Our lines load and unload machining centres by hand, and the castings are getting too heavy for that.
We need a floor-standing six-axis industrial robot arm on a riser, dressed for machine tending.

1. Volume: 3,000 a year. The maker is a foundry with its own machine shop. It can't grind or lap gear teeth.
2. Payload 165 kg, gripper included. Reach 2,655 mm from the base axis to the wrist centre. The load's centre of mass lies up to 250 mm ahead of the tool face and 200 mm off its axis.
3. Speed, with all axes moving at once: at least 100°/s at base, shoulder and elbow, 160°/s at forearm roll and wrist bend, and 230°/s at the tool.
4. Range: at least ±165° at the base, ±110° at the wrist bend, and ±300° at forearm roll and tool.
5. Return to a taught point within ±0.1 mm.
6. Tool face to ISO 9409-1-125-6-M10.
7. The robot's mounting face is 400 mm above the floor, to suit our machine doors. The stand covers at most 1,550 × 1,350 mm of floor, and anchors are allowed.
8. The complete unit weighs at most 1,900 kg. Our forklift carries it on tines of 150 × 60 mm, set 1,000 mm apart.
9. Coolant mist and swarf: IP54.
10. The control cabinet stands apart and is supplied by others. It feeds the motors at 200 V. Average power is at most 2.5 kW. Compressed air is at 5 bar.
11. The robot must know its position after a power cut.
12. Any drive can be changed while the stand stays anchored.
13. First job: differential cases of up to 5 kg, held by their 45 mm hub. The grip must hold if the air fails. A camera must see the part.

The designer's answer:

**What the load asks of each axis**

The payload weighs 165 × 9.81 = 1,620 N. Its centre is 215 + 250 = 465 mm ahead of the wrist centre and 200 mm to the side. That asks √(0.465² + 0.2²) × 1,620 = 820 N m of the wrist bend and 1,620 × 0.2 = 320 N m of the tool axis.

The shoulder decides the machine. With the payload at the tool face and the arm stretched out, payload and links together ask an estimated 9.3 kN m. A geared motor for that would be about twice the size of the others and would draw current just to stand still, against the 2.5 kW limit. So the shoulder needs a balancer.

**Getting 2,655 mm without a parallel link**

The shoulder stands 312 ahead of the base axis, the lower arm is 1,075 long, and the wrist centre lies 1,280 ahead of the elbow and 225 above it. With the arm leaning 76° forward, the reach is 312 + 1,075 × sin 76° + √(1,280² + 225²) = 2,655 mm.

A parallel link would let the elbow motor sit low, but its bars limit how far the forearm folds. Here the elbow drive sits in the elbow. The lower arm stands on one side only, which leaves the other side free for the motors.

**Balancing the shoulder**

A counterweight would add mass and swing into the cell behind. A gas cylinder is compact but loses pressure. Four nested coil springs need only grease.

They pull on a pin 210 behind the shoulder. With the arm upright the line of pull passes 10 mm from the axis, so the springs hardly turn the arm. At 76° they have closed by 189 mm and pull with 26 kN on a lever of 210 mm, which gives 5.4 kN m. The drive is left with an estimated 4.2 kN m at most in any pose. The outer spring, of 23 mm wire, then carries 8 × 13.2 kN × 235 / (π × 23³) = 650 MPa before the correction for curvature. It fills a 270 bore with 6 mm to spare all round, so this housing has no room for a stronger set.

**Three large drives**

Base, shoulder and elbow share one motor size, 30 N m at stall and 85 at peak, with cycloidal reducers. The ratios from motor to joint are 161, 203 and 169. At 80% efficiency the shoulder has 30 × 202.9 × 0.8 = 4.87 kN m. With 58 pins in its reducer instead of 66, the ratio would be 178 and the torque 4.28, short of the 4.67 that a load with its centre at the brief's limits can ask. The elbow has 4.05, against 1.62 × 1.81 = 2.9 from the offset payload and about 1 from the links. At 4,000 rpm the slowest of the three, the shoulder, makes 118°/s.

The base motor peaks at 11 kN m. Against an estimated 2,650 kg m² at full stretch, it reaches 100°/s in about 0.4 s.

The cables have to pass through the base axis. Its reducer is therefore hollow, and the motor stands 190 to the side, behind a pair of gears. The leads have 1.4 m between their clamps, so 185° twists them by 132° a metre.

**Keeping the wrist light**

Motors at the wrist would save two of the three long shafts. But two of them, at 11.8 kg each and 1.2 m further out, add 2 × 11.8 × 9.81 × 1.2 = 280 N m at the shoulder, where a payload with its centre at the brief's limits leaves only 200. So all three wrist motors sit above the elbow and drive concentric shafts of 60, 40 and 20 mm through the forearm.

Forearm roll and wrist bend each have a ratio of 68/25 × 48 = 131, and 12 × 131 × 0.8 = 1,250 N m. The tool axis has 49/44 × 81 = 90, and 870 N m. Turning one wrist axis also turns the shafts of those beyond it. With forearm roll and wrist bend both at 180°/s, the bend motor needs 2.72 × (48 + 1) × 180 / 6 = 3,998 rpm of its 4,000.

The gear teeth stay as hardened, so they need extra backlash. Nearly all of the tool axis's reduction therefore lies behind its bevel gears, where their play is divided by 81.

**Iron below, aluminium above**

At twelve a day, sand castings suit the large housings. Cores make them hollow, and only the seats are milled, from 3 mm of stock. Welded boxes would need jigs, long seams and stress relief for each.

The base is cast iron. Turret and lower arm are ductile iron, which is over twice as stiff as aluminium in the same shape. From the elbow outward every kilogram counts against the shoulder, so elbow housing, forearm and wrist are aluminium A356. Two small wrist covers are cast in gravity dies.

Gears are case-hardened 16MnCr5, ground only in their bores and on their seats. The riser is a welded drum of 940 mm with a 39 mm top, faced after welding. Its foot covers 1,380 × 1,220 mm and takes eight M24 anchors.

Four bolted tongues carry the fork pockets. With a quarter of the weight each, a tongue is bent upward about its outer screw, at 4.05 kN × 210 mm / ((124 − 17.5) × 20² / 6) = 120 MPa.

**Cables, air and the gripper**

Power and signals enter through three plugs at the rear. Four D cells beside them keep the encoders' counts. A sleeve takes the leads from the turret round the shoulder to a box at the elbow. A conduit goes on to the tool and slides through two holders.

Motors, reducers, bearings, seals, camera and gripper are bought. The three-jaw gripper closes with 2,500 N at 5 bar. At a friction of 0.15 that holds 375 N, over seven times the weight of a 5 kg part. A spring keeps the grip without air.

**Building it, and taking it apart again**

The base reducer is screwed down from above: twelve M16 through its carrier into blind holes in the base, and 21 M12 from the turret's well into its case. Turret and reducer thus lift off an anchored stand, and no screw hole opens the floor of the grease bath. Each motor comes out with its pinion.

Forearm and wrist body are built on the bench. The wrist body plugs into two splined sleeves, with its first bevel gears already shimmed. The yoke, the last two reducers and the other bevel and side gears follow on the arm.

**Check against the brief**

1. Maker: met. No made gear needs ground flanks. Volume: the hours of foundry and shop for twelve a day must still be worked out.
2. Reach: met, 2,655 mm. Payload: to be tested. With its centre at the brief's limits, the wrist can turn it to 506 − 215 = 291 mm beyond the tool face's distance, and the shoulder needs up to 4.2 + 0.47 = 4.67 kN m of its 4.87. Moves are covered by the 13.8 kN m peak, but a long hold in the worst pose must be tested, as 4.87 is only 4% above an estimate. The elbow then needs an estimated 3.9 kN m of its 4.05, which is to be tested too. The torque rating of the shoulder's reducer must still be checked for 4.87 kN m, and 13.8 at peak, and those of the other five for their own loads.
3. Speeds: met, at 115°/s or more for the large axes, 180 for roll and bend and 260 for the tool, all at once.
4. Range: met for each axis alone, with ±185°, ±125° and ±360°. The conduit's slack covers a full turn of forearm or tool. Both turned far the same way would wind it up, so the controller must be set to keep the sum of both angles within ±360°. Does the buyer need ±300° of both at once? Then the conduit needs a longer loop.
5. Repeatability: to be tested for points approached from the same side each time. From either side it is missed at full reach: the unground gears add an estimated 0.3 arcmin of play at the base, which is 0.23 mm at 2,655 mm. They also add 1.4 arcmin at the tool axis, or 0.08 mm at 200 mm from it. The controller, which others supply, must therefore be set to bring each axis to a taught point from the same side, at some cost in cycle time.
6. Tool face: met, with six M10 on a 125 circle and an 80 pilot.
7. Height and floor space: met, at 400 mm and 1,380 × 1,220 of the 1,550 × 1,350 mm.
8. Mass: an estimated 1,650 kg, to be weighed. Forks: the pockets fit, with 188 × 88 mm inside, 1,000 apart. But if a stretched arm or uneven tines put the weight on two tongues, these bear 240 MPa, and S235 of 20 mm yields at 225. They must be thicker.
9. IP54: to be tested. The drives have lip seals, O-rings or liquid sealant, and the boxes have gaskets. But the conduit is open at the tool and can lead mist into the service box, so it needs a seal.
10. Supply: 200 V and 5 bar met; average power to be tested.
11. Position memory: met, while the cells last. Their life must be worked out from the encoders' draw.
12. Drive changes: met. No drive is fixed to the stand itself, and the base's unscrews from above. The arm must be propped first, as a motor takes its brake along.
13. Gripping: met with air; the spring's grip is to be tested. The camera looks forward, 165 mm beside the tool axis, and its view of the held part is to be tested too. The part's middle lies about 30° off its line of sight, which asks for a wide lens or a tilted bracket.

Weak spots remain. The base has no mechanical end stop, and the elbow has one at one end only. The shoulder's and elbow's rubber stops cushion only a slow overrun. A fast one could crush someone, so the base needs stops, the elbow a second one, and all must be worked out to catch full load at full speed. At the base's 130°/s that is ½ × 2,650 × 2.27² = 6.8 kJ, too much for a lug with a rubber pad. That may cost the base some of its range beyond ±165°, but the shoulder none of its 76° forward, which the reach needs in full. The harness bends tightly at the shoulder and is a wearing part. It and the springs need a life test.

The missing stops, stronger ones for shoulder and elbow, thicker fork tongues and the conduit's seal are not in the model that follows. The release waits for them all, and for the ratings of the reducers.

design.py (build123d, millimetres) builds the pieces and their assembly, and ends with product, the parts list, where each made piece names the folder of its shop programs. Its other words: bodies: what moves as one, the first standing still; joins: how the copies of a body hold; joints: a tree, each at 0 in the pose drawn; loops: pins that close a linkage; couples: gears, screws, belts and cables; springs: their two ends; cables: drawn only; order: each copy with the way it comes from, and how far; show: about six seconds of the product at work; stands: false if it is held, hung or bolted down; mounted: what a wall, door or bench holds; yearly: how many are made in a year; spec: the ratings, loads, sizes and flows of such a product; drives: what moves each axis; tools: tool points with their payload; tolerances: datums, sizes and fits that matter, by piece. Part 1 of 5:

FILE: design.py
"""Six-axis industrial robot for 165 kg, on a riser, dressed for machine tending.

Every link has a frame of its own: x forward, y to the robot's left, z up.
Outlines are lists of corners (u, v) or (u, v, radius); turned profiles are (radius, height).
A Belt is an outline laid anticlockwise round circles (u, v, radius); a negative radius is hollow.
"""
import math
from collections import namedtuple
from functools import cache

from build123d import *


Belt = namedtuple("Belt", "circles")

# ---------------------------------------------------------------- axes and pose
SHOULDER_X, SHOULDER_Z = 312, 670
ARM_LENGTH, ELBOW_RISE, FOREARM_LENGTH, FLANGE_X = 1075, 225, 1280, 215
POSE = {"J1": 54, "J2": -42, "J3": 48, "J4": 0, "J5": 84, "J6": 0}
# The controller limits J3 against the level, to 312 degrees in all. Here it counts against the lower arm, from the service box to the rubber stop;
# with J2 that gives 363 against the level
LIMITS = {"J1": (-185, 185), "J2": (-60, 76), "J3": (-147, 80), "J4": (-360, 360), "J5": (-125, 125), "J6": (-360, 360)}
SPEEDS = {"J1": 130, "J2": 115, "J3": 125, "J4": 180, "J5": 180, "J6": 260}
PAYLOAD_KG = 165
STOCK = 3  # on the machined faces of castings
DRAFT = 1.5
LEAD = 0.5  # lead-in chamfers
EDGE_BREAK = 0.4  # on cut edges that a hand meets
DRILL_POINT, JIG_POINT = math.tan(math.radians(20)), math.tan(math.radians(31))  # drills of 140 and 118 degrees
PLAY = 0.06  # off the diameter of pilots and sliding shafts
TIGHT = 0.02  # on the diameter of pressed shafts
SNUG = 0.011  # on the seats of small bearings
WARM_TIGHT = 0.05  # on outer rings in aluminium, which then grips a ring of 90 up to 75 C

# ---------------------------------------------------------------- riser and base
RISER_HEIGHT = 400
RISER_TOP_D, RISER_TOP_T, RISER_TOP_HOLE = 1040, 39, 480
RISER_TOP_STOCK, RISER_RIM_R = 1, 274  # faced off the welded riser, but for a rim inside the base
RISER_DRUM_D, RISER_DRUM_T = 940, 10
RISER_FOOT_REACH, RISER_FOOT_HALF, RISER_FOOT_T, RISER_FOOT_HOLE = 690, 470, 25, 860
RISER_FOOT_EAR = [(330, RISER_FOOT_HALF), (110, 610)]
RISER_DRUM_HEIGHT = RISER_HEIGHT - RISER_TOP_T - RISER_FOOT_T
RISER_RIB, RISER_RIB_ANGLES = (40, 20), range(15, 360, 60)  # depth, width
ANCHOR_X, ANCHOR_Y = 625, 415
HEEL_ANCHOR_R = 550  # four more anchors hold the drum down, 80 from its wall
FOOT_X, FOOT_Y, FOOT_T, PAD_Z = 345, 318, 26, 34
BASE_PAD = [(185, 228, 20), (262, 140, 20), (FOOT_X - 2, 140, 6), (FOOT_X - 2, FOOT_Y - 2, 28), (185, FOOT_Y - 2, 6)]
BASE_TOP, CARRIER_SEAT, PIPE_SEAT = 197, 185, 168
BASE_CONE = [(0, -40), (310, -40), (310, 0, 20), (243, 160, 40), (241, 230), (0, 230)]
BASE_ROOM = [(0, -10), (286, -10), (286, 26, 20), (229, 162, 20), (166, 162, 10), (156, 138, 8), (100, 138, 8), (92, 156, 10), (42, 156, 8), (42, 210), (0, 210)]
TUNNEL_X, TUNNEL_Y, TUNNEL_TOP, TUNNEL_WALL, TUNNEL_EDGE_R = -455, 185, 192, 13, 6
TUNNEL_PLAN = [(TUNNEL_X - STOCK, -TUNNEL_Y), (-350, -TUNNEL_Y, 20), (-310, -125, 30), (-150, -125), (-150, 125), (-310, 125, 30), (-350, TUNNEL_Y, 20), (TUNNEL_X - STOCK, TUNNEL_Y)]
TUNNEL_END = -205  # its core stops short of the floor under the J1 carrier
TUNNEL_ROOM = [(-435, -172), (-356, -172, 12), (-316, -112, 30), (TUNNEL_END, -112), (TUNNEL_END, 112), (-316, 112, 30), (-356, 172, 12), (-435, 172)]
PANEL_WINDOW = (-160, 160, 28, 166)
FORK_X, FORK_Y = 320, 500
FORK_TUBE = (200, 100, 6, 130)  # width, height, wall, length
FORK_TONGUE = [(-62, -260, 12), (62, -260, 30), (62, 84, 6), (-62, 84, 6)]
FORK_TONGUE_T = 20
TUNNEL_NOTCH, TUNNEL_RIDGE = [(-140, 148), (-140, 220), (-345, 220), (-298, 148, 20)], 72
BASE_PORT, J1_GREASE_R = (90, 266, 150), 150  # grease outlet: angle, radius, height

# ---------------------------------------------------------------- turret
TABLE_Z, WELL_Z, DECK_Z = 278, 360, 410
TURRET_TABLE = [(0, TABLE_Z - STOCK), (280, TABLE_Z - STOCK), (280, 306, 5), (258, 314, 8), (252, DECK_Z), (0, DECK_Z)]
TURRET_WELL = [(72, 420), (80, 397, 10), (170, 397, 20), (200, WELL_Z + 2, 3), (234, WELL_Z + 2, 3), (238, 386, 5), (262, 386, 8), (280, 420)]
TURRET_ROOM = [(0, 270), (197, 270), (197, 348, 3), (156, 348, 3), (152, 380, 3), (48, 380), (48, 420), (0, 420)]
J1_MOTOR_Y, J1_MOTOR_Z = -190, 425
J2_MOTOR_Y, J2_CASE_Y = -85, 64
SHOULDER_RING = [(0, J2_MOTOR_Y - STOCK), (122, J2_MOTOR_Y - STOCK, 4), (130, -66, 6), (174, -62, 12), (176, J2_CASE_Y + STOCK), (0, J2_CASE_Y + STOCK)]
GEAR_ROOMS = {axis: [(0, -95), (38, -95), (38, -60, 5), (80, -55, 10), (r, -25, 25), (r + 1, 80), (0, 80)] for axis, r in (("J2", 130), ("J3", 121))}  # behind the reducers
# z, back, front, right, left, and the front corner of the buttress
PEDESTAL_ROWS = [(302, 95, 320, -66, 62, 195, -176), (385, 116, 316, -60, 59, 215, -122), (470, 128, 314, -48, 57, 235, -74), (555, 150, 318, -34, 56, 250, -44), (640, 180, 330, -30, 56, 260, -38)]
PEDESTAL_WALLS = (0, 12, -18, 16, -18, -4, 22)
PEDESTAL_ROOM = [(146, 402, 10), (176, 398, 10), (180, 366, 6), (218, 366, 10), (218, 326, 8), (294, 326, 6), (290, 478, 15), (190, 512, 40), (162, 540, 6)]
PEDESTAL_WINDOW = (-40, 26, 345, 428)
GUSSET = [(50, 350), (185, 350), (185, 388), (50, 490)]
REAR_RIB = Belt([(-230, 375, 12), (-170, 375, 12), (-105, 540, -55), (70, 560, -55), (190, 560, 15), (222, 790, 20), (-290, 660, 52), (-345, 470, -100)])
REAR_RIB_Y = (22, 48)
LEDGE_Y, LEDGE_Z = 375, (335, 392)
LEFT_LEDGE = [(-205, 120), (-250, 300, 30), (-250, LEDGE_Y + STOCK), (122, LEDGE_Y + STOCK), (122, 290, 30), (200, 120)]
LEDGE_POCKET = [(-200, 215, 15), (-215, 335, 15), (90, 335, 15), (95, 265, 15), (-70, 272, 200)]
RIGHT_LEDGE_Z = (326, 356)
RIGHT_LEDGE = [(-190, -150), (-190, -315, 15), (150, -315, 15), (150, -150)]
FRONT_STOP_ANGLE, REAR_STOP_ANGLE, STOP_RADIUS = 122, -38, 212  # from the upright, about J2
STOP_LUG = [(140, 0), (252, 0, 6), (252, 28, 8), (140, 85)]
PAD_SIZE, PAD_SINK = (52, 36, 8), 12  # as it stands out of its pocket

# ---------------------------------------------------------------- balancer
PIVOT_X, PIVOT_Z, BALANCER_Y = -290, 660, 215
PIVOT_BOSS_Y = (20, 55)  # on the turret's rib
CRANK_X, CRANK_Z = -210, -10  # the rod's pin on the lower arm
SUPPORT = Belt([(-238, 350, 12), (110, 350, 12), (110, 406, 12), (5, 590, -165), (PIVOT_X, PIVOT_Z, 54), (-350, 440, -100)])
SUPPORT_T, SUPPORT_BOLT_Z, SUPPORT_HOLES = 35, 364, [(438, -135), (438, -88), (475, -217), (515, -217)]
CAN_FRONT, CAN_REAR, CAN_R, CAN_BORE_R = 285, -200, 144, 135
CAN = [(0, CAN_REAR - STOCK), (82, CAN_REAR - STOCK), (86, CAN_REAR + 8, 3), (132, CAN_REAR + 10, 20), (CAN_R, CAN_REAR + 50, 40), (CAN_R, CAN_FRONT), (0, CAN_FRONT)]
CAN_ROOM = [(0, CAN_REAR - 10), (48, CAN_REAR - 10), (48, CAN_REAR + 20), (126, CAN_REAR + 20, 8), (CAN_BORE_R, CAN_REAR + 50, 30), (CAN_BORE_R, CAN_FRONT + 10), (0, CAN_FRONT + 10)]
CAN_FEET = [(z, y) for z in (-70, 180) for y in (-85, 85)]
CAN_BOSS_R, CAN_BOSS_X = 15, (140, -134)  # the feet, and the bosses opposite them
CAN_FLANGE_R, CAN_BOLT_R, TRUNNION_Y = 174, 154, 157
CAN_BOLT_ANGLES = [quarter + side for quarter in (45, 135, 225, 315) for side in (-8, 8)]
FRONT_PLATE_T = 32
BUSH_GREASE_Z, JACK_HOLES = CAN_FRONT + 12, [(63, 0), (-63, 0)]

# ---------------------------------------------------------------- lower arm
HUB_R, ELBOW_HUB_R, ARM_INNER_Y, ARM_OUTER_Y = 182, 158, 88, 345
ARM_SIDE = Belt([(0, 0, HUB_R), (-408, 330, 600), (-416, 790, 600), (0, ARM_LENGTH, ELBOW_HUB_R), (-482, 690, -420), (-335, 305, -260)])
ARM_FRONT = [(ARM_INNER_Y, -200), (244, -200), (244, -5, 60), (ARM_OUTER_Y, 195, 80), (ARM_OUTER_Y, 1260), (268, 1260), (250, 1060, 200), (200, 950, 100), (190, 830, 400), (ARM_INNER_Y, 230, 900)]
ARM_ROOM_SIDE = [(172, 95), (180, 350), (172, 760), (158, 950), (60, 890), (-86, 900), (-50, 765, 420), (-62, 230, 100), (-85, 182), (60, 182, 100)]
ARM_SLOT_WALL = 22  # the harness slot opens the beam, so this wall takes its twist round the slot's ends
ARM_ROOM_FRONT = [(100, 80), (270, 80), (ARM_OUTER_Y - ARM_SLOT_WALL, 180), (ARM_OUTER_Y - ARM_SLOT_WALL, 970), (214, 970), (202, 828, 400), (100, 228, 700)]
ARM_EDGE_R = 20
J2_CARRIER_Y, J2_WEB_Y = 172, 203
J3_SHIFT = 120  # the J3 drive lies as the J2 drive does, so much further left
J3_WEB_Y = 320
SHOULDER_RECESS = [(0, J2_WEB_Y - 9), (86, J2_WEB_Y - 9, 6), (98, J2_WEB_Y + STOCK), (136, J2_WEB_Y + STOCK, 6), (155, 240, 20), (162, 360), (0, 360)]
ELBOW_RECESS = [(0, J3_WEB_Y - 5), (66, J3_WEB_Y - 5, 6), (78, J3_WEB_Y + STOCK), (120, J3_WEB_Y + STOCK, 5), (136, 355), (0, 355)]
CLEVIS = Belt([(-95, 30, 105), (CRANK_X, CRANK_Z, 54)])
CLEVIS_Y, CLEVIS_GAP, CLEVIS_BOSS_R = (150, 274), (190, 240), 29
HARNESS_SLOT = Belt([(24, 325, 34), (72, 470, 40), (68, 800, 38), (-75, 540, -100)])
ARM_BOSSES = [(164, 232), (164, 343), (158, 782), (152, 888), (-30, 780), (-52, 881)]
ARM_LUG_ANGLES, ARM_LUG_R, ARM_LUG_Y = (26, 44), (193, 250), (4, 115)  # its raw inner face passes over the turret's grease inlet
ARM_DOG_X, ARM_DOG_Y, ARM_DOG_T = (192, 236), (153, 204), (24, 66)  # thickness at tip and root; the tip passes the elbow's hood
ARM_DOG_SIDE = [(ARM_DOG_Y[0], 0, 4), (ARM_DOG_Y[1], 0), (ARM_DOG_Y[1], -ARM_DOG_T[1]), (ARM_DOG_Y[0], -ARM_DOG_T[0], 6)]
# Behind lug and dog the wall swells to a cone, which spreads the force of a stop into hub and side wall
ARM_BACKING, ARM_BACKING_TOPS = [(0, 0), (50, 0, 30), (150, -40), (0, -40)], [(126, 120, 180), (-20, 220, 857)]
ARM_CORE_HOLES = [(102, 318, 29, 320, 360), (40, 300, 20, 80, 150), (35, 740, 20, 150, 220)]  # x, z, radius, from y, to y
HUB_WINDOW, HUB_SLOT = (-52, 22, 222, 260), (114, 136, 214, 236)
J3_CARRIER_Y = J2_CARRIER_Y + J3_SHIFT
SHOULDER_CUP = [(0, 80), (165, 80), (165, 104, 3), (145, 106, 3), (144, J2_CARRIER_Y - STOCK, 3), (94, J2_CARRIER_Y - STOCK), (88, J2_CARRIER_Y + 9, 3), (0, J2_CARRIER_Y + 9)]
ELBOW_CUP = [(0, 170), (170, 170), (168, 226, 4), (134, 228, 4), (132, J3_CARRIER_Y - STOCK, 3), (78, J3_CARRIER_Y - STOCK), (74, J3_CARRIER_Y + 4, 3), (0, J3_CARRIER_Y + 4)]

# ---------------------------------------------------------------- elbow and forearm
WRIST_MOTOR_X, GEARBOX_X, ELBOW_TOP = 130, 232, 366
WRIST_MOTORS = {"J4": (93, 45), "J5": (93, 135), "J6": (93, 225)}  # distance from the forearm's axis, angle from the left
ELBOW_DRUM = [(0, 35 - STOCK), (120, 35 - STOCK, 4), (146, 100, 30), (148, 138, 8), (166, 146, 8), (166, 184 + STOCK), (0, 184 + STOCK)]
ELBOW_WEB = [(60, -120, 12), (132, -126, 20), (222, 60, 40), (222, 190, 12), (140, 190, 12), (30, 130, 12)]
ELBOW_APRON = [(98, -122, 9), (130, -124, 15), (220, 60, 40), (220, 140, 9), (136, 140, 9), (136, 84, 10), (98, 84, 9)]
ELBOW_ROOM = [(116, -80), (132, -80), (200, 64), (200, 84), (160, 84), (150, 60), (116, 60)]
WEB_ROOM_SIDE = [(146, -10, 4), (196, 64, 10), (196, 172, 10), (140, 172, 10), (70, 130, 4), (120, 76, 40)]
WEB_ROOM_FRONT = [(58, -20), (144, -20), (144, 170, 8), (122, 170, 8), (58, 106, 8)]
MOTOR_PLATE = [(-138, 86, 20), (20, 86, 20), (146, 180, 30), (146, ELBOW_TOP + STOCK, 14), (-138, ELBOW_TOP + STOCK, 14)]
J3_STOP_X, J3_STOP_Y, J3_STOP_Z = 213, 158, -20
ELBOW_RIB = [(168, J3_STOP_Z, 6), (246, J3_STOP_Z, 6), (246, 10, 6), (228, 30, 10), (228, 208, 6), (168, 208, 6)]  # carries the harness bracket and the J3 stop
GEARBOX_R, GEARBOX_BORE_R = 140, 80
GEARBOX_ROOM = [(0, 153), (114, 153, 10), (114, 202, 10), (GEARBOX_BORE_R - 4, 210, 4), (GEARBOX_BORE_R - 4, 240), (0, 240)]
PINION_ROOMS = {"J4": (30, 226), "J5": (30, 200), "J6": (50, 173)}  # radius and far end
J4_CASE_X = 990
FOREARM = [(0, GEARBOX_X - 6 - STOCK), (83, GEARBOX_X - 6 - STOCK), (84, GEARBOX_X - STOCK), (138, GEARBOX_X - STOCK), (138, 255, 4), (106, 255, 10), (90, 285, 40), (82, 360, 300),
           (80, 915, 40), (120, 958, 14), (121, J4_CASE_X + STOCK), (0, J4_CASE_X + STOCK)]
FOREARM_ROOM = [(0, 150), (36, 150), (36, 269, 4), (72, 279, 15), (70, 360, 100), (68, 925, 20), (94, 958, 6), (96, 1070), (0, 1070)]
FOREARM_PADS, FOREARM_PAD_Z = (410, 610, 810), 90

# ---------------------------------------------------------------- wrist, about the wrist centre
NECK_X, J5_CARRIER_Y, BARREL_END = -233, -68, 62
NECK_FLANGE = [(0, NECK_X - STOCK), (97, NECK_X - STOCK), (97, -203, 8), (62, -197, 10), (54, -170, 30), (44, -135), (0, -135)]
NECK_HALF_Y, NECK_HALF_Z = 50, 45
NECK_PAD, NECK_PAD_AT = (34, 50, 3), (-128, 3)  # the yoke meets these pads just beyond the ends of J5
BARREL = [(0, J5_CARRIER_Y - STOCK), (92, J5_CARRIER_Y - STOCK), (92, -46, 8), (62, -41, 10), (52, -20, 20), (52, BARREL_END + STOCK), (0, BARREL_END + STOCK)]
J5_CASE_Y, YOKE_RING_R, BRIDGE_X = -106, 113, 140
YOKE_RING = Belt([(0, 0, YOKE_RING_R), (112, -136, -40), (170, -76, 20), (170, 76, 20), (112, 136, -40)])
BRIDGE = [(152, -78, 6), (116, -78, 10), (98, -40, 20), (98, 40, 20), (116, 78, 10), (152, 78, 6)]
CASE_Y, CASE_FLOOR, COVER_Y, COVER_T = 64, 78, 112, 12
SIDE_CASE = Belt([(-6, 0, 62), (70, -4, 60), (170, -34, 14), (170, 34, 14), (70, 4, 60)])
SIDE_COVER = Belt([(-6, 0, 61), (70, -3, 60), (128, -43, 10), (128, 43, 10), (70, 3, 60)])
RETURN_X = 96  # the shaft that brings J6 back to the flange's axis
WRIST_CAP = [(0, -157), (84, -152, 6), (88, -130 + STOCK), (112.6, -130 + STOCK), (112, -141, 2), (98, -143, 3), (95, -161, 12), (0, -166)]

# ---------------------------------------------------------------- motors and reducers
Motor = namedtuple("Motor", "square pilot bolt_r bolt flange shaft reach key stack brake cap_r cap")
MAIN_MOTOR = Motor(174, 114.3, 100, 12, 18, 35, 55, (10, 8, 36), 150, 55, 50, 42)
WRIST_MOTOR = Motor(130, 110, 72.5, 8, 12, 24, 32, (8, 7, 18), 115, 40, 36, 35)
SHAFT_SHOULDER = 8

# Two-stage cycloidal reducers. Heights along the axis, from the planets' side, are those of the J2 unit.
Reducer = namedtuple("Reducer", "flange_r flange body_r carrier_r bore_r sun planet pins post_r post_arc")
REDUCERS = {"J1": Reducer(235, (79, 158), 200, 185, 46, 66, 60, 56, 24, 46),
            "J2": Reducer(170, (J2_CASE_Y, 86), 140, 125, 22, 17, 52, 66, 17, 24),
            "J3": Reducer(158, (J2_CASE_Y, 86), 128, 115, 20, 17, 46, 62, 15, 22)}
PLANET_BAND, HOLD_PLATE, OUTPUT_PLATE = (14, 34), (38, 73), (125, J2_CARRIER_Y)
DISC_BANDS, MAIN_BEARINGS, MAIN_BEARING_SIZE = ((75, 98.5), (99.5, 123)), (50, 126), (15, 22)
ECCENTRIC, PIN_R, JOURNAL_R, CAM_R = 1.2, 3.5, 12, 17
RUN = 0.05  # between the parts of a bought unit
J4_REDUCER = {
    "case": [(88.5, 965), (99.97, 965), (99.97, J4_CASE_X), (122, J4_CASE_X), (122, 1016, 1), (100, 1016), (100, 1044), (88.5, 1044), (88.5, 1016), (76, 1016), (76, 990), (88.5, 990)],
    "carrier": [(35, 966), (88, 966), (88, 990 - RUN), (76 - RUN, 990 - RUN), (76 - RUN, 1016 + RUN), (88, 1016 + RUN), (88, 1047), (35.97, 1047), (35.97, 1050), (22, 1050),
                (22, 1032), (35, 1032), (35, 1010), (43, 1010), (43, 995), (35, 995)],
    "input": [(28, 950), (35 - RUN, 950), (35 - RUN, 995 + RUN), (43 - RUN, 995 + RUN), (43 - RUN, 1010 - RUN), (35 - RUN, 1010 - RUN), (35 - RUN, 1030), (22, 1030), (22, 1001), (27.5, 1001), (27.5, 950.5)]}
J5_REDUCER = {
    "case": [(72, -142), (10, -142), (10, -147), (82, -147), (82, -130), (112, -130), (112, J5_CASE_Y), (91.97, J5_CASE_Y), (91.97, -71), (83.5, -71), (83.5, -100), (62, -100), (62, -124), (72, -124)],
    "carrier": [(18, -141), (71.5, -141), (71.5, -124 - RUN), (62 - RUN, -124 - RUN), (62 - RUN, -100 + RUN), (83, -100 + RUN), (83, J5_CARRIER_Y), (37.97, J5_CARRIER_Y), (37.97, -63),
                (23, -63), (23, -80), (18, -80), (18, -104), (26, -104), (26, -120), (18, -120)],
    "input": [(0, -141), (18 - RUN, -141), (18 - RUN, -120 + RUN), (26 - RUN, -120 + RUN), (26 - RUN, -104 - RUN), (18 - RUN, -104 - RUN), (18 - RUN, -78), (15 + TIGHT / 2, -78), (15 + TIGHT / 2, -33), (0, -33)]}
J6_REDUCER = {
    "case": [(14, 135), (59.97, 135), (59.97, BRIDGE_X), (83, BRIDGE_X), (83, 193), (66.5, 193), (66.5, 172), (56, 172), (56, 158), (66.5, 158), (66.5, 145), (14, 145)],
    "carrier": [(12, 146), (66, 146), (66, 158 - RUN), (56 - RUN, 158 - RUN), (56 - RUN, 172 + RUN), (66, 172 + RUN), (66, 197), (0, 197), (0, 184), (12, 184), (12, 171), (20, 171), (20, 159), (12, 159)],
    "input": [(0, 112), (7.5, 112), (7.5, 128), (12 - RUN, 128), (12 - RUN, 159 + RUN), (20 - RUN, 159 + RUN), (20 - RUN, 171 - RUN), (12 - RUN, 171 - RUN), (12 - RUN, 183), (0, 183)]}
WRIST_RATIOS = {"J4": 48, "J5": 48, "J6": 81}  # nearly all of J6's reduction lies behind its mitres, which pass 13 N m, and 33 at peak
GREASE_R = {"J2": 72, "J3": 58}
SQUEEZED = 0.8  # of an O-ring's cord

# ---------------------------------------------------------------- keys, gears and shafts
SMALL_KEY, KEY = (5, 5, 14), (8, 7, 20)  # DIN 6885-1: width, height, length
TUBE_KEY, LARGE_KEY = (10, 6, 18), (10, 6, 28)  # the low form of DIN 6885-3, which leaves the tubes a wall
KEY_DEPTH = {5: 3, 6: 3.5, 7: 4, 8: 5}  # in the shaft, by height
KEY_FIT = 0.02  # h9
# Off each tooth: in modules, and on quenched spur gears a share of the pitch radius besides, for their growth and ovality. The J1 mesh then bears 0.40 of radial error
BACKLASH, QUENCH_ALLOWANCE = 0.02, 0.001
SHIM = 1  # DIN 988, chosen on assembly to set each mitre gear's depth
Spline = namedtuple("Spline", "module teeth relief run_out")
SPLINES, SPLINE_PLAY = {"J5": Spline(0.8, 37, 27.5, 11), "J6": Spline(0.5, 27, 12, 7)}, 0.03
SPLINED = {"J5 shaft": (1068, 1046), "J6 shaft": (1046, 1032), "J5 bevel shaft": (-209, -187), "J6 bevel shaft": (-232, -218)}  # from the shaft's end inward
THRUST_WIDTH = 5.75
NOSE_Z = -32 - THRUST_WIDTH
NEEDLE_SEAT, PIVOT_SEAT = (21 - TIGHT, -54, NOSE_Z), (30 + TIGHT, -55, -38)


def stepped(outside, inside=((0,),)):
    """A turned profile from steps (diameter, from, to) outside and inside."""
    start, end = outside[0][1], outside[-1][2]
    inside = [step if len(step) == 3 else (step[0], start, end) for step in inside]
    return [(d / 2, z) for d, *span in outside for z in span] + [(d / 2, z) for d, *span in inside for z in span][::-1]


def pinion_blank(motor, tip_d, band, hub_d, stem_d, sink=0):
    floor = motor.reach + 1
    hub_end = min(floor + 10, band[0])
    outside = [(hub_d, SHAFT_SHOULDER, hub_end), *([(stem_d, hub_end, band[0])] if hub_end < band[0] else []), (tip_d, *band)]
    hole = {35: 9, 24: 6.6}[motor.shaft]
    return stepped(outside, [(motor.shaft, SHAFT_SHOULDER, floor), (hole, floor, band[1] - sink), *([(15, band[1] - sink, band[1])] if sink else [])])


J4_BEARING_Z, J4_SEAL_Z, SUPPORT_BEARING_Y = (235, 253), (255, 263), (38, 50)
# The J5 shaft hangs on its rear bearing when the forearm points down, and by a circlip on its front one when it points up.
J5_BEARING_Z, J5_END_PLAY = (982, 989), 0.5  # the front bearing, and the room on each side of its inner ring
J5_FRONT_SEAT = (35, J5_BEARING_Z[0] - J5_END_PLAY, J5_BEARING_Z[1] + J5_END_PLAY)
Gear = namedtuple("Gear", "module teeth band blank bore key")  # bore: diameter, from, to
MAIN_SEAT, WRIST_SEAT = [(m.shaft, SHAFT_SHOULDER, m.reach + 1) for m in (MAIN_MOTOR, WRIST_MOTOR)]
CENTRE_GEAR_SEATS = [(100 + TIGHT, 304, 317), (110 + TIGHT, 345, 376), (100 + TIGHT, 380, 393)]
# The upper centre bearing floats in the turret under a wave spring, which takes up the scatter of the stack.
WAVE_SPRING, WAVE_COUNT, WAVE_ROOM, WAVE_PRESS = (114, 124, 0.8), 6, 3, 0.1  # bore, outside, strip
WAVE_SEAT = CENTRE_GEAR_SEATS[-1][2]
GEARS = {
    "J1 pinion": Gear(2.5, 37, (48, 77), pinion_blank(MAIN_MOTOR, 97.5, (48, 77), 56, 56, 9), MAIN_SEAT, MAIN_MOTOR.key),
    "J1 wheel": Gear(2.5, 115, (351, 375), stepped([(126, 345, 351), (292.5, 351, 375)], [(110,)]), (110, 345, 375), LARGE_KEY),
    "Centre gear": Gear(2, 66, (321, 345), stepped(sorted(CENTRE_GEAR_SEATS + [(108, 317, 321), (136, 321, 345), (108, 376, 380)], key=lambda step: step[1]), [(88,)]), None, None),
    "Sun pinion": Gear(2, 17, (97, 121), pinion_blank(MAIN_MOTOR, 38, (97, 121), 54, 28), MAIN_SEAT, MAIN_MOTOR.key),
    "J4 pinion": Gear(2, 25, (68, 86), pinion_blank(WRIST_MOTOR, 54, (68, 86), 40, 30), WRIST_SEAT, WRIST_MOTOR.key),
    "J5 pinion": Gear(2, 25, (42, 60), pinion_blank(WRIST_MOTOR, 54, (42, 60), 40, 30), WRIST_SEAT, WRIST_MOTOR.key),
    "J6 pinion": Gear(2, 44, (26, 39), pinion_blank(WRIST_MOTOR, 92, (26, 39), 40, 30), WRIST_SEAT, WRIST_MOTOR.key),
    "J4 gear": Gear(2, 68, (199, 215), stepped([(140, 199, 215), (66, 215, J4_BEARING_Z[0])], [(55 - 2 * TIGHT,)]), (55 - 2 * TIGHT, 199, J4_BEARING_Z[0]), TUBE_KEY),
    "J5 gear": Gear(2, 68, (173, 189), stepped([(140, 173, 189), (48, 189, 193), (38.5, 193, 194)], [(35 - 2 * TIGHT,)]), (35 - 2 * TIGHT, 173, 194), TUBE_KEY),
    "J6 gear": Gear(2, 49, (156, 167), stepped([(19, 152, 156), (102, 156, 167)], [(15 - TIGHT,)]), (15 - TIGHT, 152, 167), SMALL_KEY),
    "Side gear": Gear(2, 24, (89, 103), stepped([(24, 84, 89), (52, 89, 103)], [(15 - TIGHT,)]), (15 - TIGHT, 84, 103), SMALL_KEY),
    "Idler gear": Gear(2, 24, (89, 107), stepped([(52, 89, 107)], [(32 - TIGHT, 89, 104.9), (28, 104.9, 107)]), (32 - TIGHT, 89, 104.9), None),
}
Mitre = namedtuple("Mitre", "module teeth face bore hub_d back key tip_d recess")  # back: from the apex to the hub's end; the tips are turned to pass the bores before them
MITRES = {"Large mitre gear": Mitre(3, 20, 11, 30 - TIGHT, 42, 78 - SHIM, KEY, 63.5, 1), "Small mitre gear": Mitre(2.5, 17, 10, 15 - TIGHT, 26, 32 - SHIM, SMALL_KEY, 44.5, 0)}
# A pair of 30202 stands back to back in each cartridge. A locknut draws side gear, cones, spacer and setting shim against the shaft's collar;
# the shim is chosen for 0.01 to 0.03 of end play, so that neither nut nor press loads the rollers.
CARTRIDGE_Y, COLLAR_Y = (32, 84), 35
TAPER_WIDTH, CONE_WIDTH, CUP_WIDTH = 11.75, 11, 10
CUP_BACKS, CONE_FRONTS = [(COLLAR_Y + width, CARTRIDGE_Y[1] - width) for width in (TAPER_WIDTH, CONE_WIDTH)]
SIDE_NUT_Y, CROSS_SHAFT_END = GEARS["Side gear"].band[1], 111
CROSS_SHAFT_SEATS = [(15 + SNUG, COLLAR_Y, CONE_FRONTS[0]), (15, CONE_FRONTS[0], SIDE_NUT_Y - 2)]  # the outer cone slides, for setting
LOCKNUTS = {"Locknut": (35, 52, 44, 9, 5), "Side locknut": (15, 25, 21, 7, 4)}  # thread, outside, face, height, slot
SPRING_SEAT_Z, ROD_NUT_Z, ROD_SHOULDER, EYE_SHANK = -552, -550, -532, -61
Spring = namedtuple("Spring", "wire outer coils free step spigot")  # step: of its seats above those of the outer spring; spigot: the height that centres each end
# Together 57 N/mm: 15 kN with the arm upright, 26 kN at the end of the stroke, where the coils keep the gaps of EN 13906 and none buckles.
# Hot-coiled 51CrV4, tempered, shot-peened and preset. A full stroke swings their corrected shear by 290 to 310 MPa, up to 740
SPRINGS = {"Outer spring": Spring(23, 258, 7.25, 700, 0, 10), "Middle spring": Spring(17, 202, 9.25, 720, 10, 8),
           "Inner spring": Spring(13, 158, 11.5, 705, 18, 6), "Core spring": Spring(10, 122, 14.5, 575, 24, 8)}
SPIGOTS = [(s.outer - 2 * s.wire - 2, s.step, s.step + s.spigot) for s in SPRINGS.values()]
POST_LENGTH, POST_FLATS = 273, 18
PIPE_RING_Z = PIPE_SEAT + 5
TOOL_PLATE_Z, SPACER_Z, MANIFOLD_Z, GRIPPER_Z, JAW_Z = 232, 352, 408, 488, 496
CIRCLIPS = {  # DIN 471: the shaft, its diameter, the groove's diameter and width, the ring's outside and thickness, the face that it holds, the side on which it lies
    "J4 circlip": ("J4 shaft", 55, 52, 2.15, 62, 2, 199, -1), "J5 circlip": ("J5 shaft", 35, 33, 1.6, 40.5, 1.5, 173, -1),
    "J5 front circlip": ("J5 shaft", 35, 33, 1.6, 40.5, 1.5, J5_FRONT_SEAT[2], 1),
    "J6 circlip": ("J6 shaft", 15, 14.3, 1.1, 18.5, 1, 167, 1), "Bevel circlip": ("J6 bevel shaft", 15, 14.3, 1.1, 17.8, 1, -198, -1),
    "Idler circlip": ("Idler pin", 12, 11.5, 1.1, 15, 1, 104.9, 1)}
BoreClip = namedtuple("BoreClip", "housing d groove width inside thickness axis at")  # DIN 472; at: the face that it holds; axis: the side on which it lies
BORE_CLIPS = {"Forearm circlip": BoreClip("Forearm", 90, 93.5, 3.15, 80, 3, "-z", (0, 0, J4_BEARING_Z[0])),
              "Wrist circlip": BoreClip("Wrist body", 68, 71, 2.65, 60, 2.5, "y", (0, SUPPORT_BEARING_Y[1], 0))}
# Under the lip seals, to DIN 3760: the step (diameter, from, to) is plunge-ground without lead to Ra 0.4, and the band is induction-hardened before
Track = namedtuple("Track", "step band")
TRACKS = {"J4 shaft": Track((59.85, J4_BEARING_Z[1], 268), (254, 265)), "J5 shaft": Track((35, 991.1, 1035), (992, 1002)), "J6 shaft": Track((15 + SNUG, 168.1, 219), (169, 178)),
          "J5 bevel shaft": Track((32, -176, -164), (-175, -165.5)), "Cartridge": Track((45 - TIGHT, CARTRIDGE_Y[0], CASE_FLOOR), (53, 64))}


def clipped_end(circlip, end, play=0):
    """The steps of a shaft's end from a circlip's groove outward."""
    _, d, groove, width, _, _, face, side = CIRCLIPS[circlip]
    return [(size, *sorted(span)) for size, *span in ((groove, face, face + side * width), (d - play, face + side * width, end))][::side]


def splined_end(shaft):
    """The steps of a shaft's end: the blank of its spline, and the relief into which the hob runs out."""
    spline, (end, root) = SPLINES[shaft[:2]], SPLINED[shaft]
    side = 1 if end > root else -1
    return [(size, *sorted(span)) for size, *span in ((spline.relief, root - side * spline.run_out, root), (spline.module * (spline.teeth + 2), root, end))][::side]


def spline_bore(axis):
    return SPLINES[axis].module * (SPLINES[axis].teeth - 1.5)


TURNED = {
    "Cable pipe": stepped([(99.8, PIPE_SEAT, PIPE_RING_Z - 2), (95.2, PIPE_RING_Z - 2, PIPE_RING_Z + 2), (100 + 4 * TIGHT, PIPE_RING_Z + 2, CARRIER_SEAT), (85, CARRIER_SEAT, DECK_Z + 2)],
                          [(89, PIPE_SEAT, PIPE_SEAT + 3), (76, PIPE_SEAT + 3, DECK_Z + 2)]),
    # Its bell mouth keeps the twisting leads off the pipe and the base, which hold its collar between them.
    "Pipe bush": stepped([(81, 152, PIPE_SEAT), (88.5, PIPE_SEAT, PIPE_SEAT + 3), (75.8, PIPE_SEAT + 3, 196)], [(70, 166, 196)]) + [(37, 156), (39.5, 152)],
    "Pivot pin": stepped([PIVOT_SEAT, (40 - PLAY, -38, 0), (90, 0, 8)]),
    "Rod pin": stepped([(40 + SNUG, -96, 0), (90, 0, 8)]),
    "Balancer rod": stepped([(30, -583, -552), (26, -552, -547), (32 - PLAY, -547, ROD_SHOULDER), (45 - PLAY, ROD_SHOULDER, EYE_SHANK), (21, EYE_SHANK, -56), (24, -56, -32)]),
    # Pressing the bush in closes its bore by 0.04, which leaves 0.05 round the plated rod.
    "Guide bush": stepped([(58, 215, CAN_FRONT - 1), (60.05, CAN_FRONT - 1, BUSH_GREASE_Z - 4), (56, BUSH_GREASE_Z - 4, BUSH_GREASE_Z + 4), (60.05, BUSH_GREASE_Z + 4, 319), (78, 319, 327)],
                          [(45 + PLAY, 215, 323), (53, 323, 327)]),
    "Spring seat": stepped([(248, SPRING_SEAT_Z - 12, SPRING_SEAT_Z), *[(d, SPRING_SEAT_Z + low, SPRING_SEAT_Z + high) for d, low, high in SPIGOTS]],
                           [(68, SPRING_SEAT_Z - 12, ROD_NUT_Z), (32, ROD_NUT_Z, ROD_SHOULDER), (50, ROD_SHOULDER, SPRING_SEAT_Z + SPIGOTS[-1][2])]),
    "Spring guide": stepped([(d, CAN_FRONT - high, CAN_FRONT - low) for d, low, high in SPIGOTS[::-1]], [(58 + PLAY, CAN_FRONT - SPIGOTS[-1][2], CAN_FRONT - 3), (64, CAN_FRONT - 3, CAN_FRONT)]),
    "Eye washer": stepped([(57, 0, 4.5)], [(40.2,)]),
    # Where a bearing lies in a tube under a gear, the tube is relieved, so that the gear doesn't squeeze the bearing.
    "J4 shaft": stepped([*clipped_end("J4 circlip", 194, PLAY), (55 - PLAY, 199, 209), (55, 209, J4_BEARING_Z[1]), TRACKS["J4 shaft"].step, (60, 268, 948), (55 - TIGHT, 948, 999)],
                        [(47 - SNUG, 194, 201), (43, 201, J5_BEARING_Z[0]), (47 - SNUG, J5_BEARING_Z[0], 999)]),
    "J5 shaft": stepped([*clipped_end("J5 circlip", 169), (35, 173, 201), (40, 201, J5_FRONT_SEAT[1]), J5_FRONT_SEAT, clipped_end("J5 front circlip", 1035)[0], TRACKS["J5 shaft"].step, *splined_end("J5 shaft")],
                        [(25, 169, 174), (24.2, 174, 212.5), (24, 213, 219), (22, 219, 973), (24 - SNUG, 973, 1068)]),
    # Two bearings in the J5 shaft steady it, so that it whirls only above 5000 rpm; it runs at 3510.
    "J6 shaft": stepped([(15 + SNUG, 145, 167), clipped_end("J6 circlip", 219)[0], TRACKS["J6 shaft"].step, (20, 219, 972.5), (15, 972.5, 1025), *splined_end("J6 shaft")]),
    # The wrist plugs into these splined sleeves, which also take up the forearm's growth with heat.
    "J5 coupling": stepped([(40, 1035, 1103.5)], [(spline_bore("J5"),)]),
    "J6 coupling": stepped([(20, 1025, 1068.5)], [(spline_bore("J6"),)]),
    "J5 bevel shaft": stepped([*splined_end("J5 bevel shaft"), TRACKS["J5 bevel shaft"].step, (35, -164, -154), (32.5, -154, -150), (35 + SNUG, -150, -84), (42, -84, -78), (30 + TIGHT, -78, -55), (30 - 2 * TIGHT, -55, NOSE_Z)],
                              [(24 - SNUG, -209, -193), (19, -193, -54), NEEDLE_SEAT]),
    "J6 bevel shaft": stepped([*splined_end("J6 bevel shaft"), *clipped_end("Bevel circlip", -211), (15, -198, -193), (18, -193, -56), (15, -56, -16)]),
    "Inner spacer": stepped([(44, -135, -101)], [(35.2,)]),
    "Outer spacer": stepped([(72 - PLAY, -135, -101)], [(64,)]),
    "Bearing retainer": stepped([(72 - PLAY, NECK_X + 3, -222), (67.2, -222, -218), (72 - PLAY, -218, -152)], [(44, NECK_X + 3, -173), (52, -173, -165), (64, -165, -152)]),
    "Cartridge": stepped([TRACKS["Cartridge"].step, (64, CASE_FLOOR, CARTRIDGE_Y[1])],
                         [(35 - SNUG, CARTRIDGE_Y[0], CUP_BACKS[0]), (30, *CUP_BACKS), (35 - SNUG, CUP_BACKS[1], CARTRIDGE_Y[1])]),
    "Cross shaft": stepped([(15 + SNUG, 16, CARTRIDGE_Y[0]), (20, CARTRIDGE_Y[0], COLLAR_Y), *CROSS_SHAFT_SEATS, (13.4, SIDE_NUT_Y - 2, SIDE_NUT_Y), (15, SIDE_NUT_Y, CROSS_SHAFT_END)]),
    "Cone spacer": stepped([(20, CONE_FRONTS[0], CONE_FRONTS[1] - SHIM)], [(15.25,)]),
    "Idler pin": stepped([(25 + 3 * TIGHT, CASE_Y + LEAD, CASE_FLOOR), (30, CASE_FLOOR, 84), (17, 84, 89), (12, 89, 104.9), *clipped_end("Idler circlip", 108)]),
    "Cover post": stepped([(12, -22, -4), (9.4, -4, 0), (22, 0, POST_LENGTH)]),
    # ISO 9409-1-125-6-M10
    "Tool flange": stepped([(160, 194, FLANGE_X)], [(132 + PLAY, 194, 197), (40, 197, FLANGE_X - 8), (80, FLANGE_X - 8, FLANGE_X)]),
    "Tool plate": stepped([(80 - PLAY, FLANGE_X - 6, FLANGE_X), (168, FLANGE_X, TOOL_PLATE_Z)], [(25,)]),
}
THREADS = {"Balancer rod": [(30, 2, -583, -552), (24, 2, -32, -56)], "J5 bevel shaft": [(35, 1.5, -164, -154)], "Cover post": [(12, 1.75, -22, -4)],
           "Cross shaft": [(15, 1, CROSS_SHAFT_END, SIDE_NUT_Y)]}  # diameter, pitch, from, to
KEYWAYS = {  # key, shaft diameter, middle
    "Centre gear": [(LARGE_KEY, 110, 361)],
    "J4 shaft": [(TUBE_KEY, 55, 216), (LARGE_KEY, 55, 966)],
    "J5 shaft": [(TUBE_KEY, 35, 183)],
    "J6 shaft": [(SMALL_KEY, 15, 159.5)],
    "J5 bevel shaft": [(KEY, 30, -66)],
    "J6 bevel shaft": [(SMALL_KEY, 15, -23.7)],
    "Cross shaft": [(SMALL_KEY, 15, 23.7), (SMALL_KEY, 15, 92.5)],
    "J5 reducer input": [(KEY, 30, -66)],
    "J6 reducer input": [(SMALL_KEY, 15, 119.7)],
}
HUB_KEYWAYS = {"J4 reducer input": (LARGE_KEY, (55, 950, 986))}
ROD_EYE = Belt([(0, 0, 44), (-26, EYE_SHANK - STOCK, 0), (26, EYE_SHANK - STOCK, 0)])
EYE_WIDTH, EYE_BEARING = 46, (40, 62, 40)

# ---------------------------------------------------------------- covers, brackets and dress
Strip = namedtuple("Strip", "path view start end thickness radius")  # path: the middle of the sheet
COVER_SHEET = 2
HOOD_Y = J2_MOTOR_Y - POST_LENGTH
BOX_X, BOX_Y, BOX_Z = (-155, 285), 238, (ELBOW_TOP + 6, 524)
TAPE_T, TAPE_GAP = 3, 2  # sealing foam, and the gap into which it is squeezed
BOX_RIM, BOX_LIP, BOX_RELIEF = BOX_Z[1] - COVER_SHEET - TAPE_GAP, 24, 6.5  # the welds shut the reliefs at the corners of the mitred lips
BOX_MIDDLE, BOX_HALF = sum(BOX_X) / 2, (BOX_X[1] - BOX_X[0]) / 2
HARNESS_D, CONDUIT_D, HARNESS_GRIP = 48, 56, 1
Lead = namedtuple("Lead", "d y angle r")  # y: in the base's clamp; angle and r: in the J1 pipe
LEADS = {"J3 to J6 power": Lead(24, 38, 45, 19), "signals": Lead(16, -12, 110, 22), "air": Lead(10, -40, 165, 22), "J1 power": Lead(16, 88, 265, 22),
         "J2 power": Lead(16, 66, 325, 22), "J1 encoder": Lead(7, 18, 215, 22), "J2 encoder": Lead(7, 6, 0, 0)}
# The leads lie in a free loop in the base, and turn into the pipe by two bends
LEAD_LOOP = [(-100, 130, 45), (25, 200, 5), (160, 145, -48), (222, -10, -90)]  # x, y and heading of their middle
LEAD_LOOP_Z, LEAD_BEND, LEAD_LAY = 50, 95, 35  # the lay turns so far from point to point
CABLE_CLAMP_X, CABLE_CLAMP_Z, PIPE_CAP_T = -310, 85, 18
STAY_X, STAY_T, STAY_Z = -93, 6, (409, 570)
ARM_PAD_Y = ARM_OUTER_Y + 3
ARM_CLAMPS, ARM_PLATE_X, ARM_PLATE_Z = [(12, 240), (68, 880)], 70, 578
CLAMP_T, STRAP_OFFSET, STRAP_HOLES = 6, 62, [(41, 0), (-41, 0)]
JUNCTION_Y, JUNCTION_BOLTS, JUNCTION_TUBE = (-168, -62), [(50, -160), (-62, -147)], (12, 2.5)  # tube: diameter, wall
JUNCTION_WALLS, HARNESS_ENTRY = (JUNCTION_Y[0] + TAPE_GAP, JUNCTION_Y[1] - COVER_SHEET), (258, -112, 25)
ELBOW_SOCKETS = [(208, 39), (208, -11)]

STRIPS = {
    "Shoulder hood": Strip([(404, 574), (440, 612), (440, 735), (398, 780), (-48, 780), (-100, 728), (-100, 540)], "xz", HOOD_Y, -95, COVER_SHEET, 2),
    "Elbow hood": Strip([(148, 205), (148, ELBOW_TOP - 1), (-185, ELBOW_TOP - 1), (HOOD_Y + J3_SHIFT - 1, 305), (HOOD_Y + J3_SHIFT - 1, -185), (60, -185)], "yz", -112, 124, COVER_SHEET, 2),
    "Elbow cheek": Strip([(158, -139), (125, -139), (125, -240)], "xy", -186, ELBOW_TOP - 1, COVER_SHEET, 2),
    "Junction hood": Strip([(136, -110), (205, -110), (258, -20), (258, 66), (136, 66)], "xz", *JUNCTION_WALLS, COVER_SHEET, 2),
    "Junction back": Strip([(135, JUNCTION_WALLS[0]), (135, JUNCTION_Y[1] - 1), (259, JUNCTION_Y[1] - 1)], "xy", -111, 67, COVER_SHEET, 2),
    "Service box": Strip([(BOX_X[0] + BOX_LIP, BOX_RIM - 1), (BOX_X[0] + 1, BOX_RIM - 1), (BOX_X[0] + 1, BOX_Z[0] + 1), (BOX_X[1] - 1, BOX_Z[0] + 1),
                          (BOX_X[1] - 1, BOX_RIM - 1), (BOX_X[1] - BOX_LIP, BOX_RIM - 1)], "xz", 2 - BOX_Y, BOX_Y - 2, COVER_SHEET, 2),
    "Box side": Strip([(BOX_Y - 1, BOX_Z[0]), (BOX_Y - 1, BOX_RIM - 1), (BOX_Y - BOX_LIP, BOX_RIM - 1)], "yz", BOX_RELIEF - BOX_HALF, BOX_HALF - BOX_RELIEF, COVER_SHEET, 2),
    "Harness strap": Strip([(-50, 1), (-26, 1), (-26, 51), (26, 51), (26, 1), (50, 1)], "xz", -22, 22, COVER_SHEET, 2),
    "Turret bracket": Strip([(408.5, 392), (408.5, 516.5), (298, 516.5)], "yz", 32, 158, 3, 3),
    "Elbow bracket": Strip([(179, 140), (179, 226), (310, 226)], "yz", 178, 300, 4, 4),
    "Conduit plate": Strip([(360, ELBOW_RISE + FOREARM_PAD_Z + 3), (862, ELBOW_RISE + FOREARM_PAD_Z + 3), (1026, 492), (1156, 492)], "xz", -60, 60, 6, 8),
}
SHOULDER_PLATE = [(404, 573), (441, 612, 4), (441, 735, 4), (398, 781, 4), (-48, 781, 4), (-101, 728, 4), (-101, 540), (170, 540), (205, 573)]
ELBOW_BACK = [(149, 205), (149, ELBOW_TOP, 4), (-185, ELBOW_TOP, 4), (-240, 305, 4), (-240, -186, 4), (20, -186), (20, 150)]
JUNCTION_PLATE = [(134, 67), (134, -111), (205.5, -111, 4), (259, -20, 4), (259, 67, 4)]
SPACER_SIZE, SPACER_TURN = 80, 52
CAMERA_R, CAMERA_ANGLE, CONDUIT_R = 165, 132, 168
GUARD_WIRE, GUARD_HALF, GUARD_SPAN, GUARD_DEPTH, GUARD_BEND = 6, 60, 54, 136, 12
GUARD_BOW = [(-GUARD_HALF, 0), (-GUARD_HALF, GUARD_DEPTH), (GUARD_HALF, GUARD_DEPTH), (GUARD_HALF, 0)]
GUARD_RAIL = [(x, side * (GUARD_HALF + GUARD_WIRE)) for x, side in ((-60, -1), (70, -1), (70, 1), (-60, 1))]
FINGER_ANGLES = (65, 185, 305)
JAW_STROKE = (-3, 7)  # the fingers meet the part 3 before the end of their stroke
FINGER = [(24, JAW_Z), (88, JAW_Z, 8), (88, 572, 6), (22.5, 572), (22.5, 556), (68, 556, 6), (68, 514, 6), (24, 514)]
FINGER_T, FINGER_BOLTS = 22, [(36, 0), (54, 0)]
WORKPIECE = [(15, 548), (22.5, 548), (22.5, 576), (34, 578), (54, 596, 25), (56, 648), (90, 650), (90, 661), (40, 668, 6), (25, 676), (25, 702), (15, 702), (15, 660), (44, 645, 15), (44, 602, 15), (15, 588)]
BOARD_SIZE, BOARD_HOLES, BOARD_T, STANDOFF = (100, 60), [(45, 25), (-45, 25), (-45, -25), (45, -25)], 1.6, 10
TOOL_PLUGS = {"controller": (36, 12.5), "valves": (-8, -17.5), "sensors": (-24, -5), "camera": (-24, 22.5)}  # their first pins on the tool board

# ================================================================ frames
AXES = {"x": ((1, 0, 0), (0, 1, 0)), "y": ((0, 1, 0), (0, 0, 1)), "z": ((0, 0, 1), (1, 0, 0))}


def along(axis, x=0, y=0, z=0):
    """A frame at a point, its z along "x", "-x", "y" and so on."""
    z_dir, x_dir = AXES[axis[-1]]
    return Location(Plane((x, y, z), x_dir, Vector(z_dir) * (-1 if axis[0] == "-" else 1)))


def point(frame, *p):
    return (frame * Pos(*p)).position


def way(frame, *d):
    return (point(frame, *d) - frame.position).normalized()


def polar(r, angle):
    return r * math.cos(math.radians(angle)), r * math.sin(math.radians(angle))


def circle(r, count, start=0):
    return [polar(r, start + 360 * k / count) for k in range(count)]


def groups(r, middles, count, step):
    return [polar(r, middle + step * (k - (count - 1) / 2)) for middle in middles for k in range(count)]


def corners(u, v):
    return [(u, v), (-u, v), (-u, -v), (u, -v)]


def oblong(u0, u1, v0, v1, r=0):
    return [(u0, v0, r), (u1, v0, r), (u1, v1, r), (u0, v1, r)]


def spin(angle):
    return Rot(0, 0, angle)


def up(height):
    return Pos(0, 0, height)


BASE = up(RISER_HEIGHT) * spin(180)
TURRET = BASE * spin(POSE["J1"])
ARM = TURRET * Pos(SHOULDER_X, 0, SHOULDER_Z) * Rot(0, POSE["J2"], 0)
ELBOW = ARM * up(ARM_LENGTH) * Rot(0, POSE["J3"], 0)
WRIST = ELBOW * Pos(FOREARM_LENGTH, 0, ELBOW_RISE) * Rot(POSE["J4"], 0, 0)
YOKE = WRIST * Rot(0, POSE["J5"], 0)
TOOL = YOKE * along("x") * spin(POSE["J6"])
BASE_OUTLET = spin(BASE_PORT[0]) * along("x", BASE_PORT[1], 0, BASE_PORT[2])
SHOULDER_AXIS = along("y", SHOULDER_X, 0, SHOULDER_Z)  # on the turret
SHOULDER_INLET, ELBOW_INLET = [axis * spin(turn) * along("x", z=-5) for axis, turn in ((SHOULDER_AXIS, 45), (along("y", y=J3_SHIFT), -70))]  # for grease
ARM_PORTS = [along("y", 0, y, z + side * GREASE_R[axis]) for axis, y, z in (("J2", J2_WEB_Y, 0), ("J3", J3_WEB_Y, ARM_LENGTH)) for side in (1, -1)]  # grease outlets and vents
ARM_DOG = up(ARM_LENGTH) * Rot(0, LIMITS["J3"][1] + 1, 0) * up(J3_STOP_Z - PAD_SIZE[2])  # on the arm: the face that meets the J3 stop
FOREARM_AXIS = along("x", z=ELBOW_RISE)  # on the elbow
SHAFTS = ELBOW * FOREARM_AXIS
ROD_LINE = point(TURRET.inverse() * ARM, CRANK_X, 0, CRANK_Z) - Vector(PIVOT_X, 0, PIVOT_Z)
BALANCER = TURRET * Pos(PIVOT_X, BALANCER_Y, PIVOT_Z) * Rot(0, math.degrees(math.atan2(ROD_LINE.X, ROD_LINE.Z)), 0)  # z along the rod
ROD = BALANCER * up(ROD_LINE.length)

# ================================================================ features
CUT = Mode.SUBTRACT
VIEWS = {"xy": (0, 1, 2), "xz": (0, 2, 1), "yz": (2, 0, 1)}


def in_view(view, u, v, depth):
    return Vector([(u, v, depth)[i] for i in VIEWS[view]])


def rounded_corners(points):
    spots = [Vector(*p[:2]) for p in points]
    for k, (spot, p) in enumerate(zip(spots, points)):
        if len(p) < 3 or not p[2]:
            yield [spot]
            continue
        back, on = (spots[k - 1] - spot).normalized(), (spots[(k + 1) % len(spots)] - spot).normalized()
        half = math.radians(back.get_angle(on)) / 2
        leg = p[2] / math.tan(half)
        yield [spot + back * leg, spot + (back + on).normalized() * (p[2] / math.sin(half) - p[2]), spot + on * leg]


def belt_arcs(circles):
    def heading(a, b):
        return math.degrees(math.atan2(b[1] - a[1], b[0] - a[0]) - math.asin((b[2] - a[2]) / math.dist(a[:2], b[:2])))

    for k, (u, v, r) in enumerate(circles):
        first, last = heading(circles[k - 1], circles[k]), heading(circles[k], circles[(k + 1) % len(circles)])
        sweep = (last - first) % math.copysign(360, r)
        yield [Vector(u, v) + Vector(*polar(r, first - 90 + sweep * share)) for share in ((0, 0.5, 1) if r else (0,))]


def outline(points, view="xy", depth=0):
    """The face within a list of corners or a Belt."""
    runs = belt_arcs(points.circles) if isinstance(points, Belt) else rounded_corners(points)
    runs = [[in_view(view, p.X, p.Y, depth) for p in run] for run in runs]
    edges = []
    for run, following in zip(runs, runs[1:] + runs[:1]):
        if len(run) == 3:
            edges.append(Edge.make_three_point_arc(*run))
        if (run[-1] - following[0]).length > 1e-6:
            edges.append(Edge.make_line(run[-1], following[0]))
    return Face(Wire(edges))


def prism(points, view, start, end, edge=0):
    """An outline drawn from one depth to another, its two rims rounded by edge."""
    run = in_view(view, 0, 0, end - start)
    solid = Solid.extrude(outline(points, view, start), run)
    return solid.fillet(edge, [e for e in solid.edges() if abs((e @ 1 - e @ 0).dot(run)) < 1e-6]) if edge else solid


def lathed(profile, at=Location()):
    return Solid.revolve(outline(profile, "xz"), 360, Axis.Z).moved(at)


def feature(solid, mode=Mode.ADD, blend=0):
    """Adds a body to the part in hand or cuts it out, with a fillet where the two meet."""
    add(solid, mode=mode)
    if blend:
        fillet(edges(Select.NEW), blend)


def slab(points, view, start, end, edge=0, mode=Mode.ADD, at=Location(), blend=0):
    feature(prism(points, view, start, end, edge).moved(at), mode, blend)


def turned(profile, at=Location(), mode=Mode.ADD, blend=0):
    feature(lathed(profile, at), mode, blend)


def boss(r, start, end, at=Location(), edge=0, mode=Mode.ADD, blend=0):
    turned([(0, start), (r, start), (r, end, edge), (0, end)], at, mode, blend)


def ring(inner, outer, start, end):
    return [(inner, start), (outer, start), (outer, end), (inner, end)]


def creases(solid):
    """The edges at which two faces meet at an angle."""
    sides = {}
    for face in solid.faces():
        for e in face.edges():
            sides.setdefault(e, []).append(face)
    return [e for e, f in sides.items() if len(f) == 2 and f[0].normal_at(e @ 0.5).get_angle(f[1].normal_at(e @ 0.5)) > 5]


def carved(side, front, edge=0):
    """The body that shows one outline from the side and another from the front, its edges rounded."""
    body = (prism(side, "xz", -500, 500) & prism(front, "yz", -500, 500)).solid()
    return body.fillet(edge, creases(body)) if edge else body


# ================================================================ the pieces: what each is, its body and its places
YELLOW, GREY, BLUE, WHITE, BLACK = "#f0c20c paint", "#4b4e50 paint", "#1439a6 paint", "#e6e3dc paint", "#141414 paint"
DARK, ANODISED = "blackened steel", "#1c1c1c anodised"
IRON, DUCTILE, CAST_ALLOY, ALLOY = "cast iron", "ductile iron", "aluminium A356", "aluminium 6061-T6"
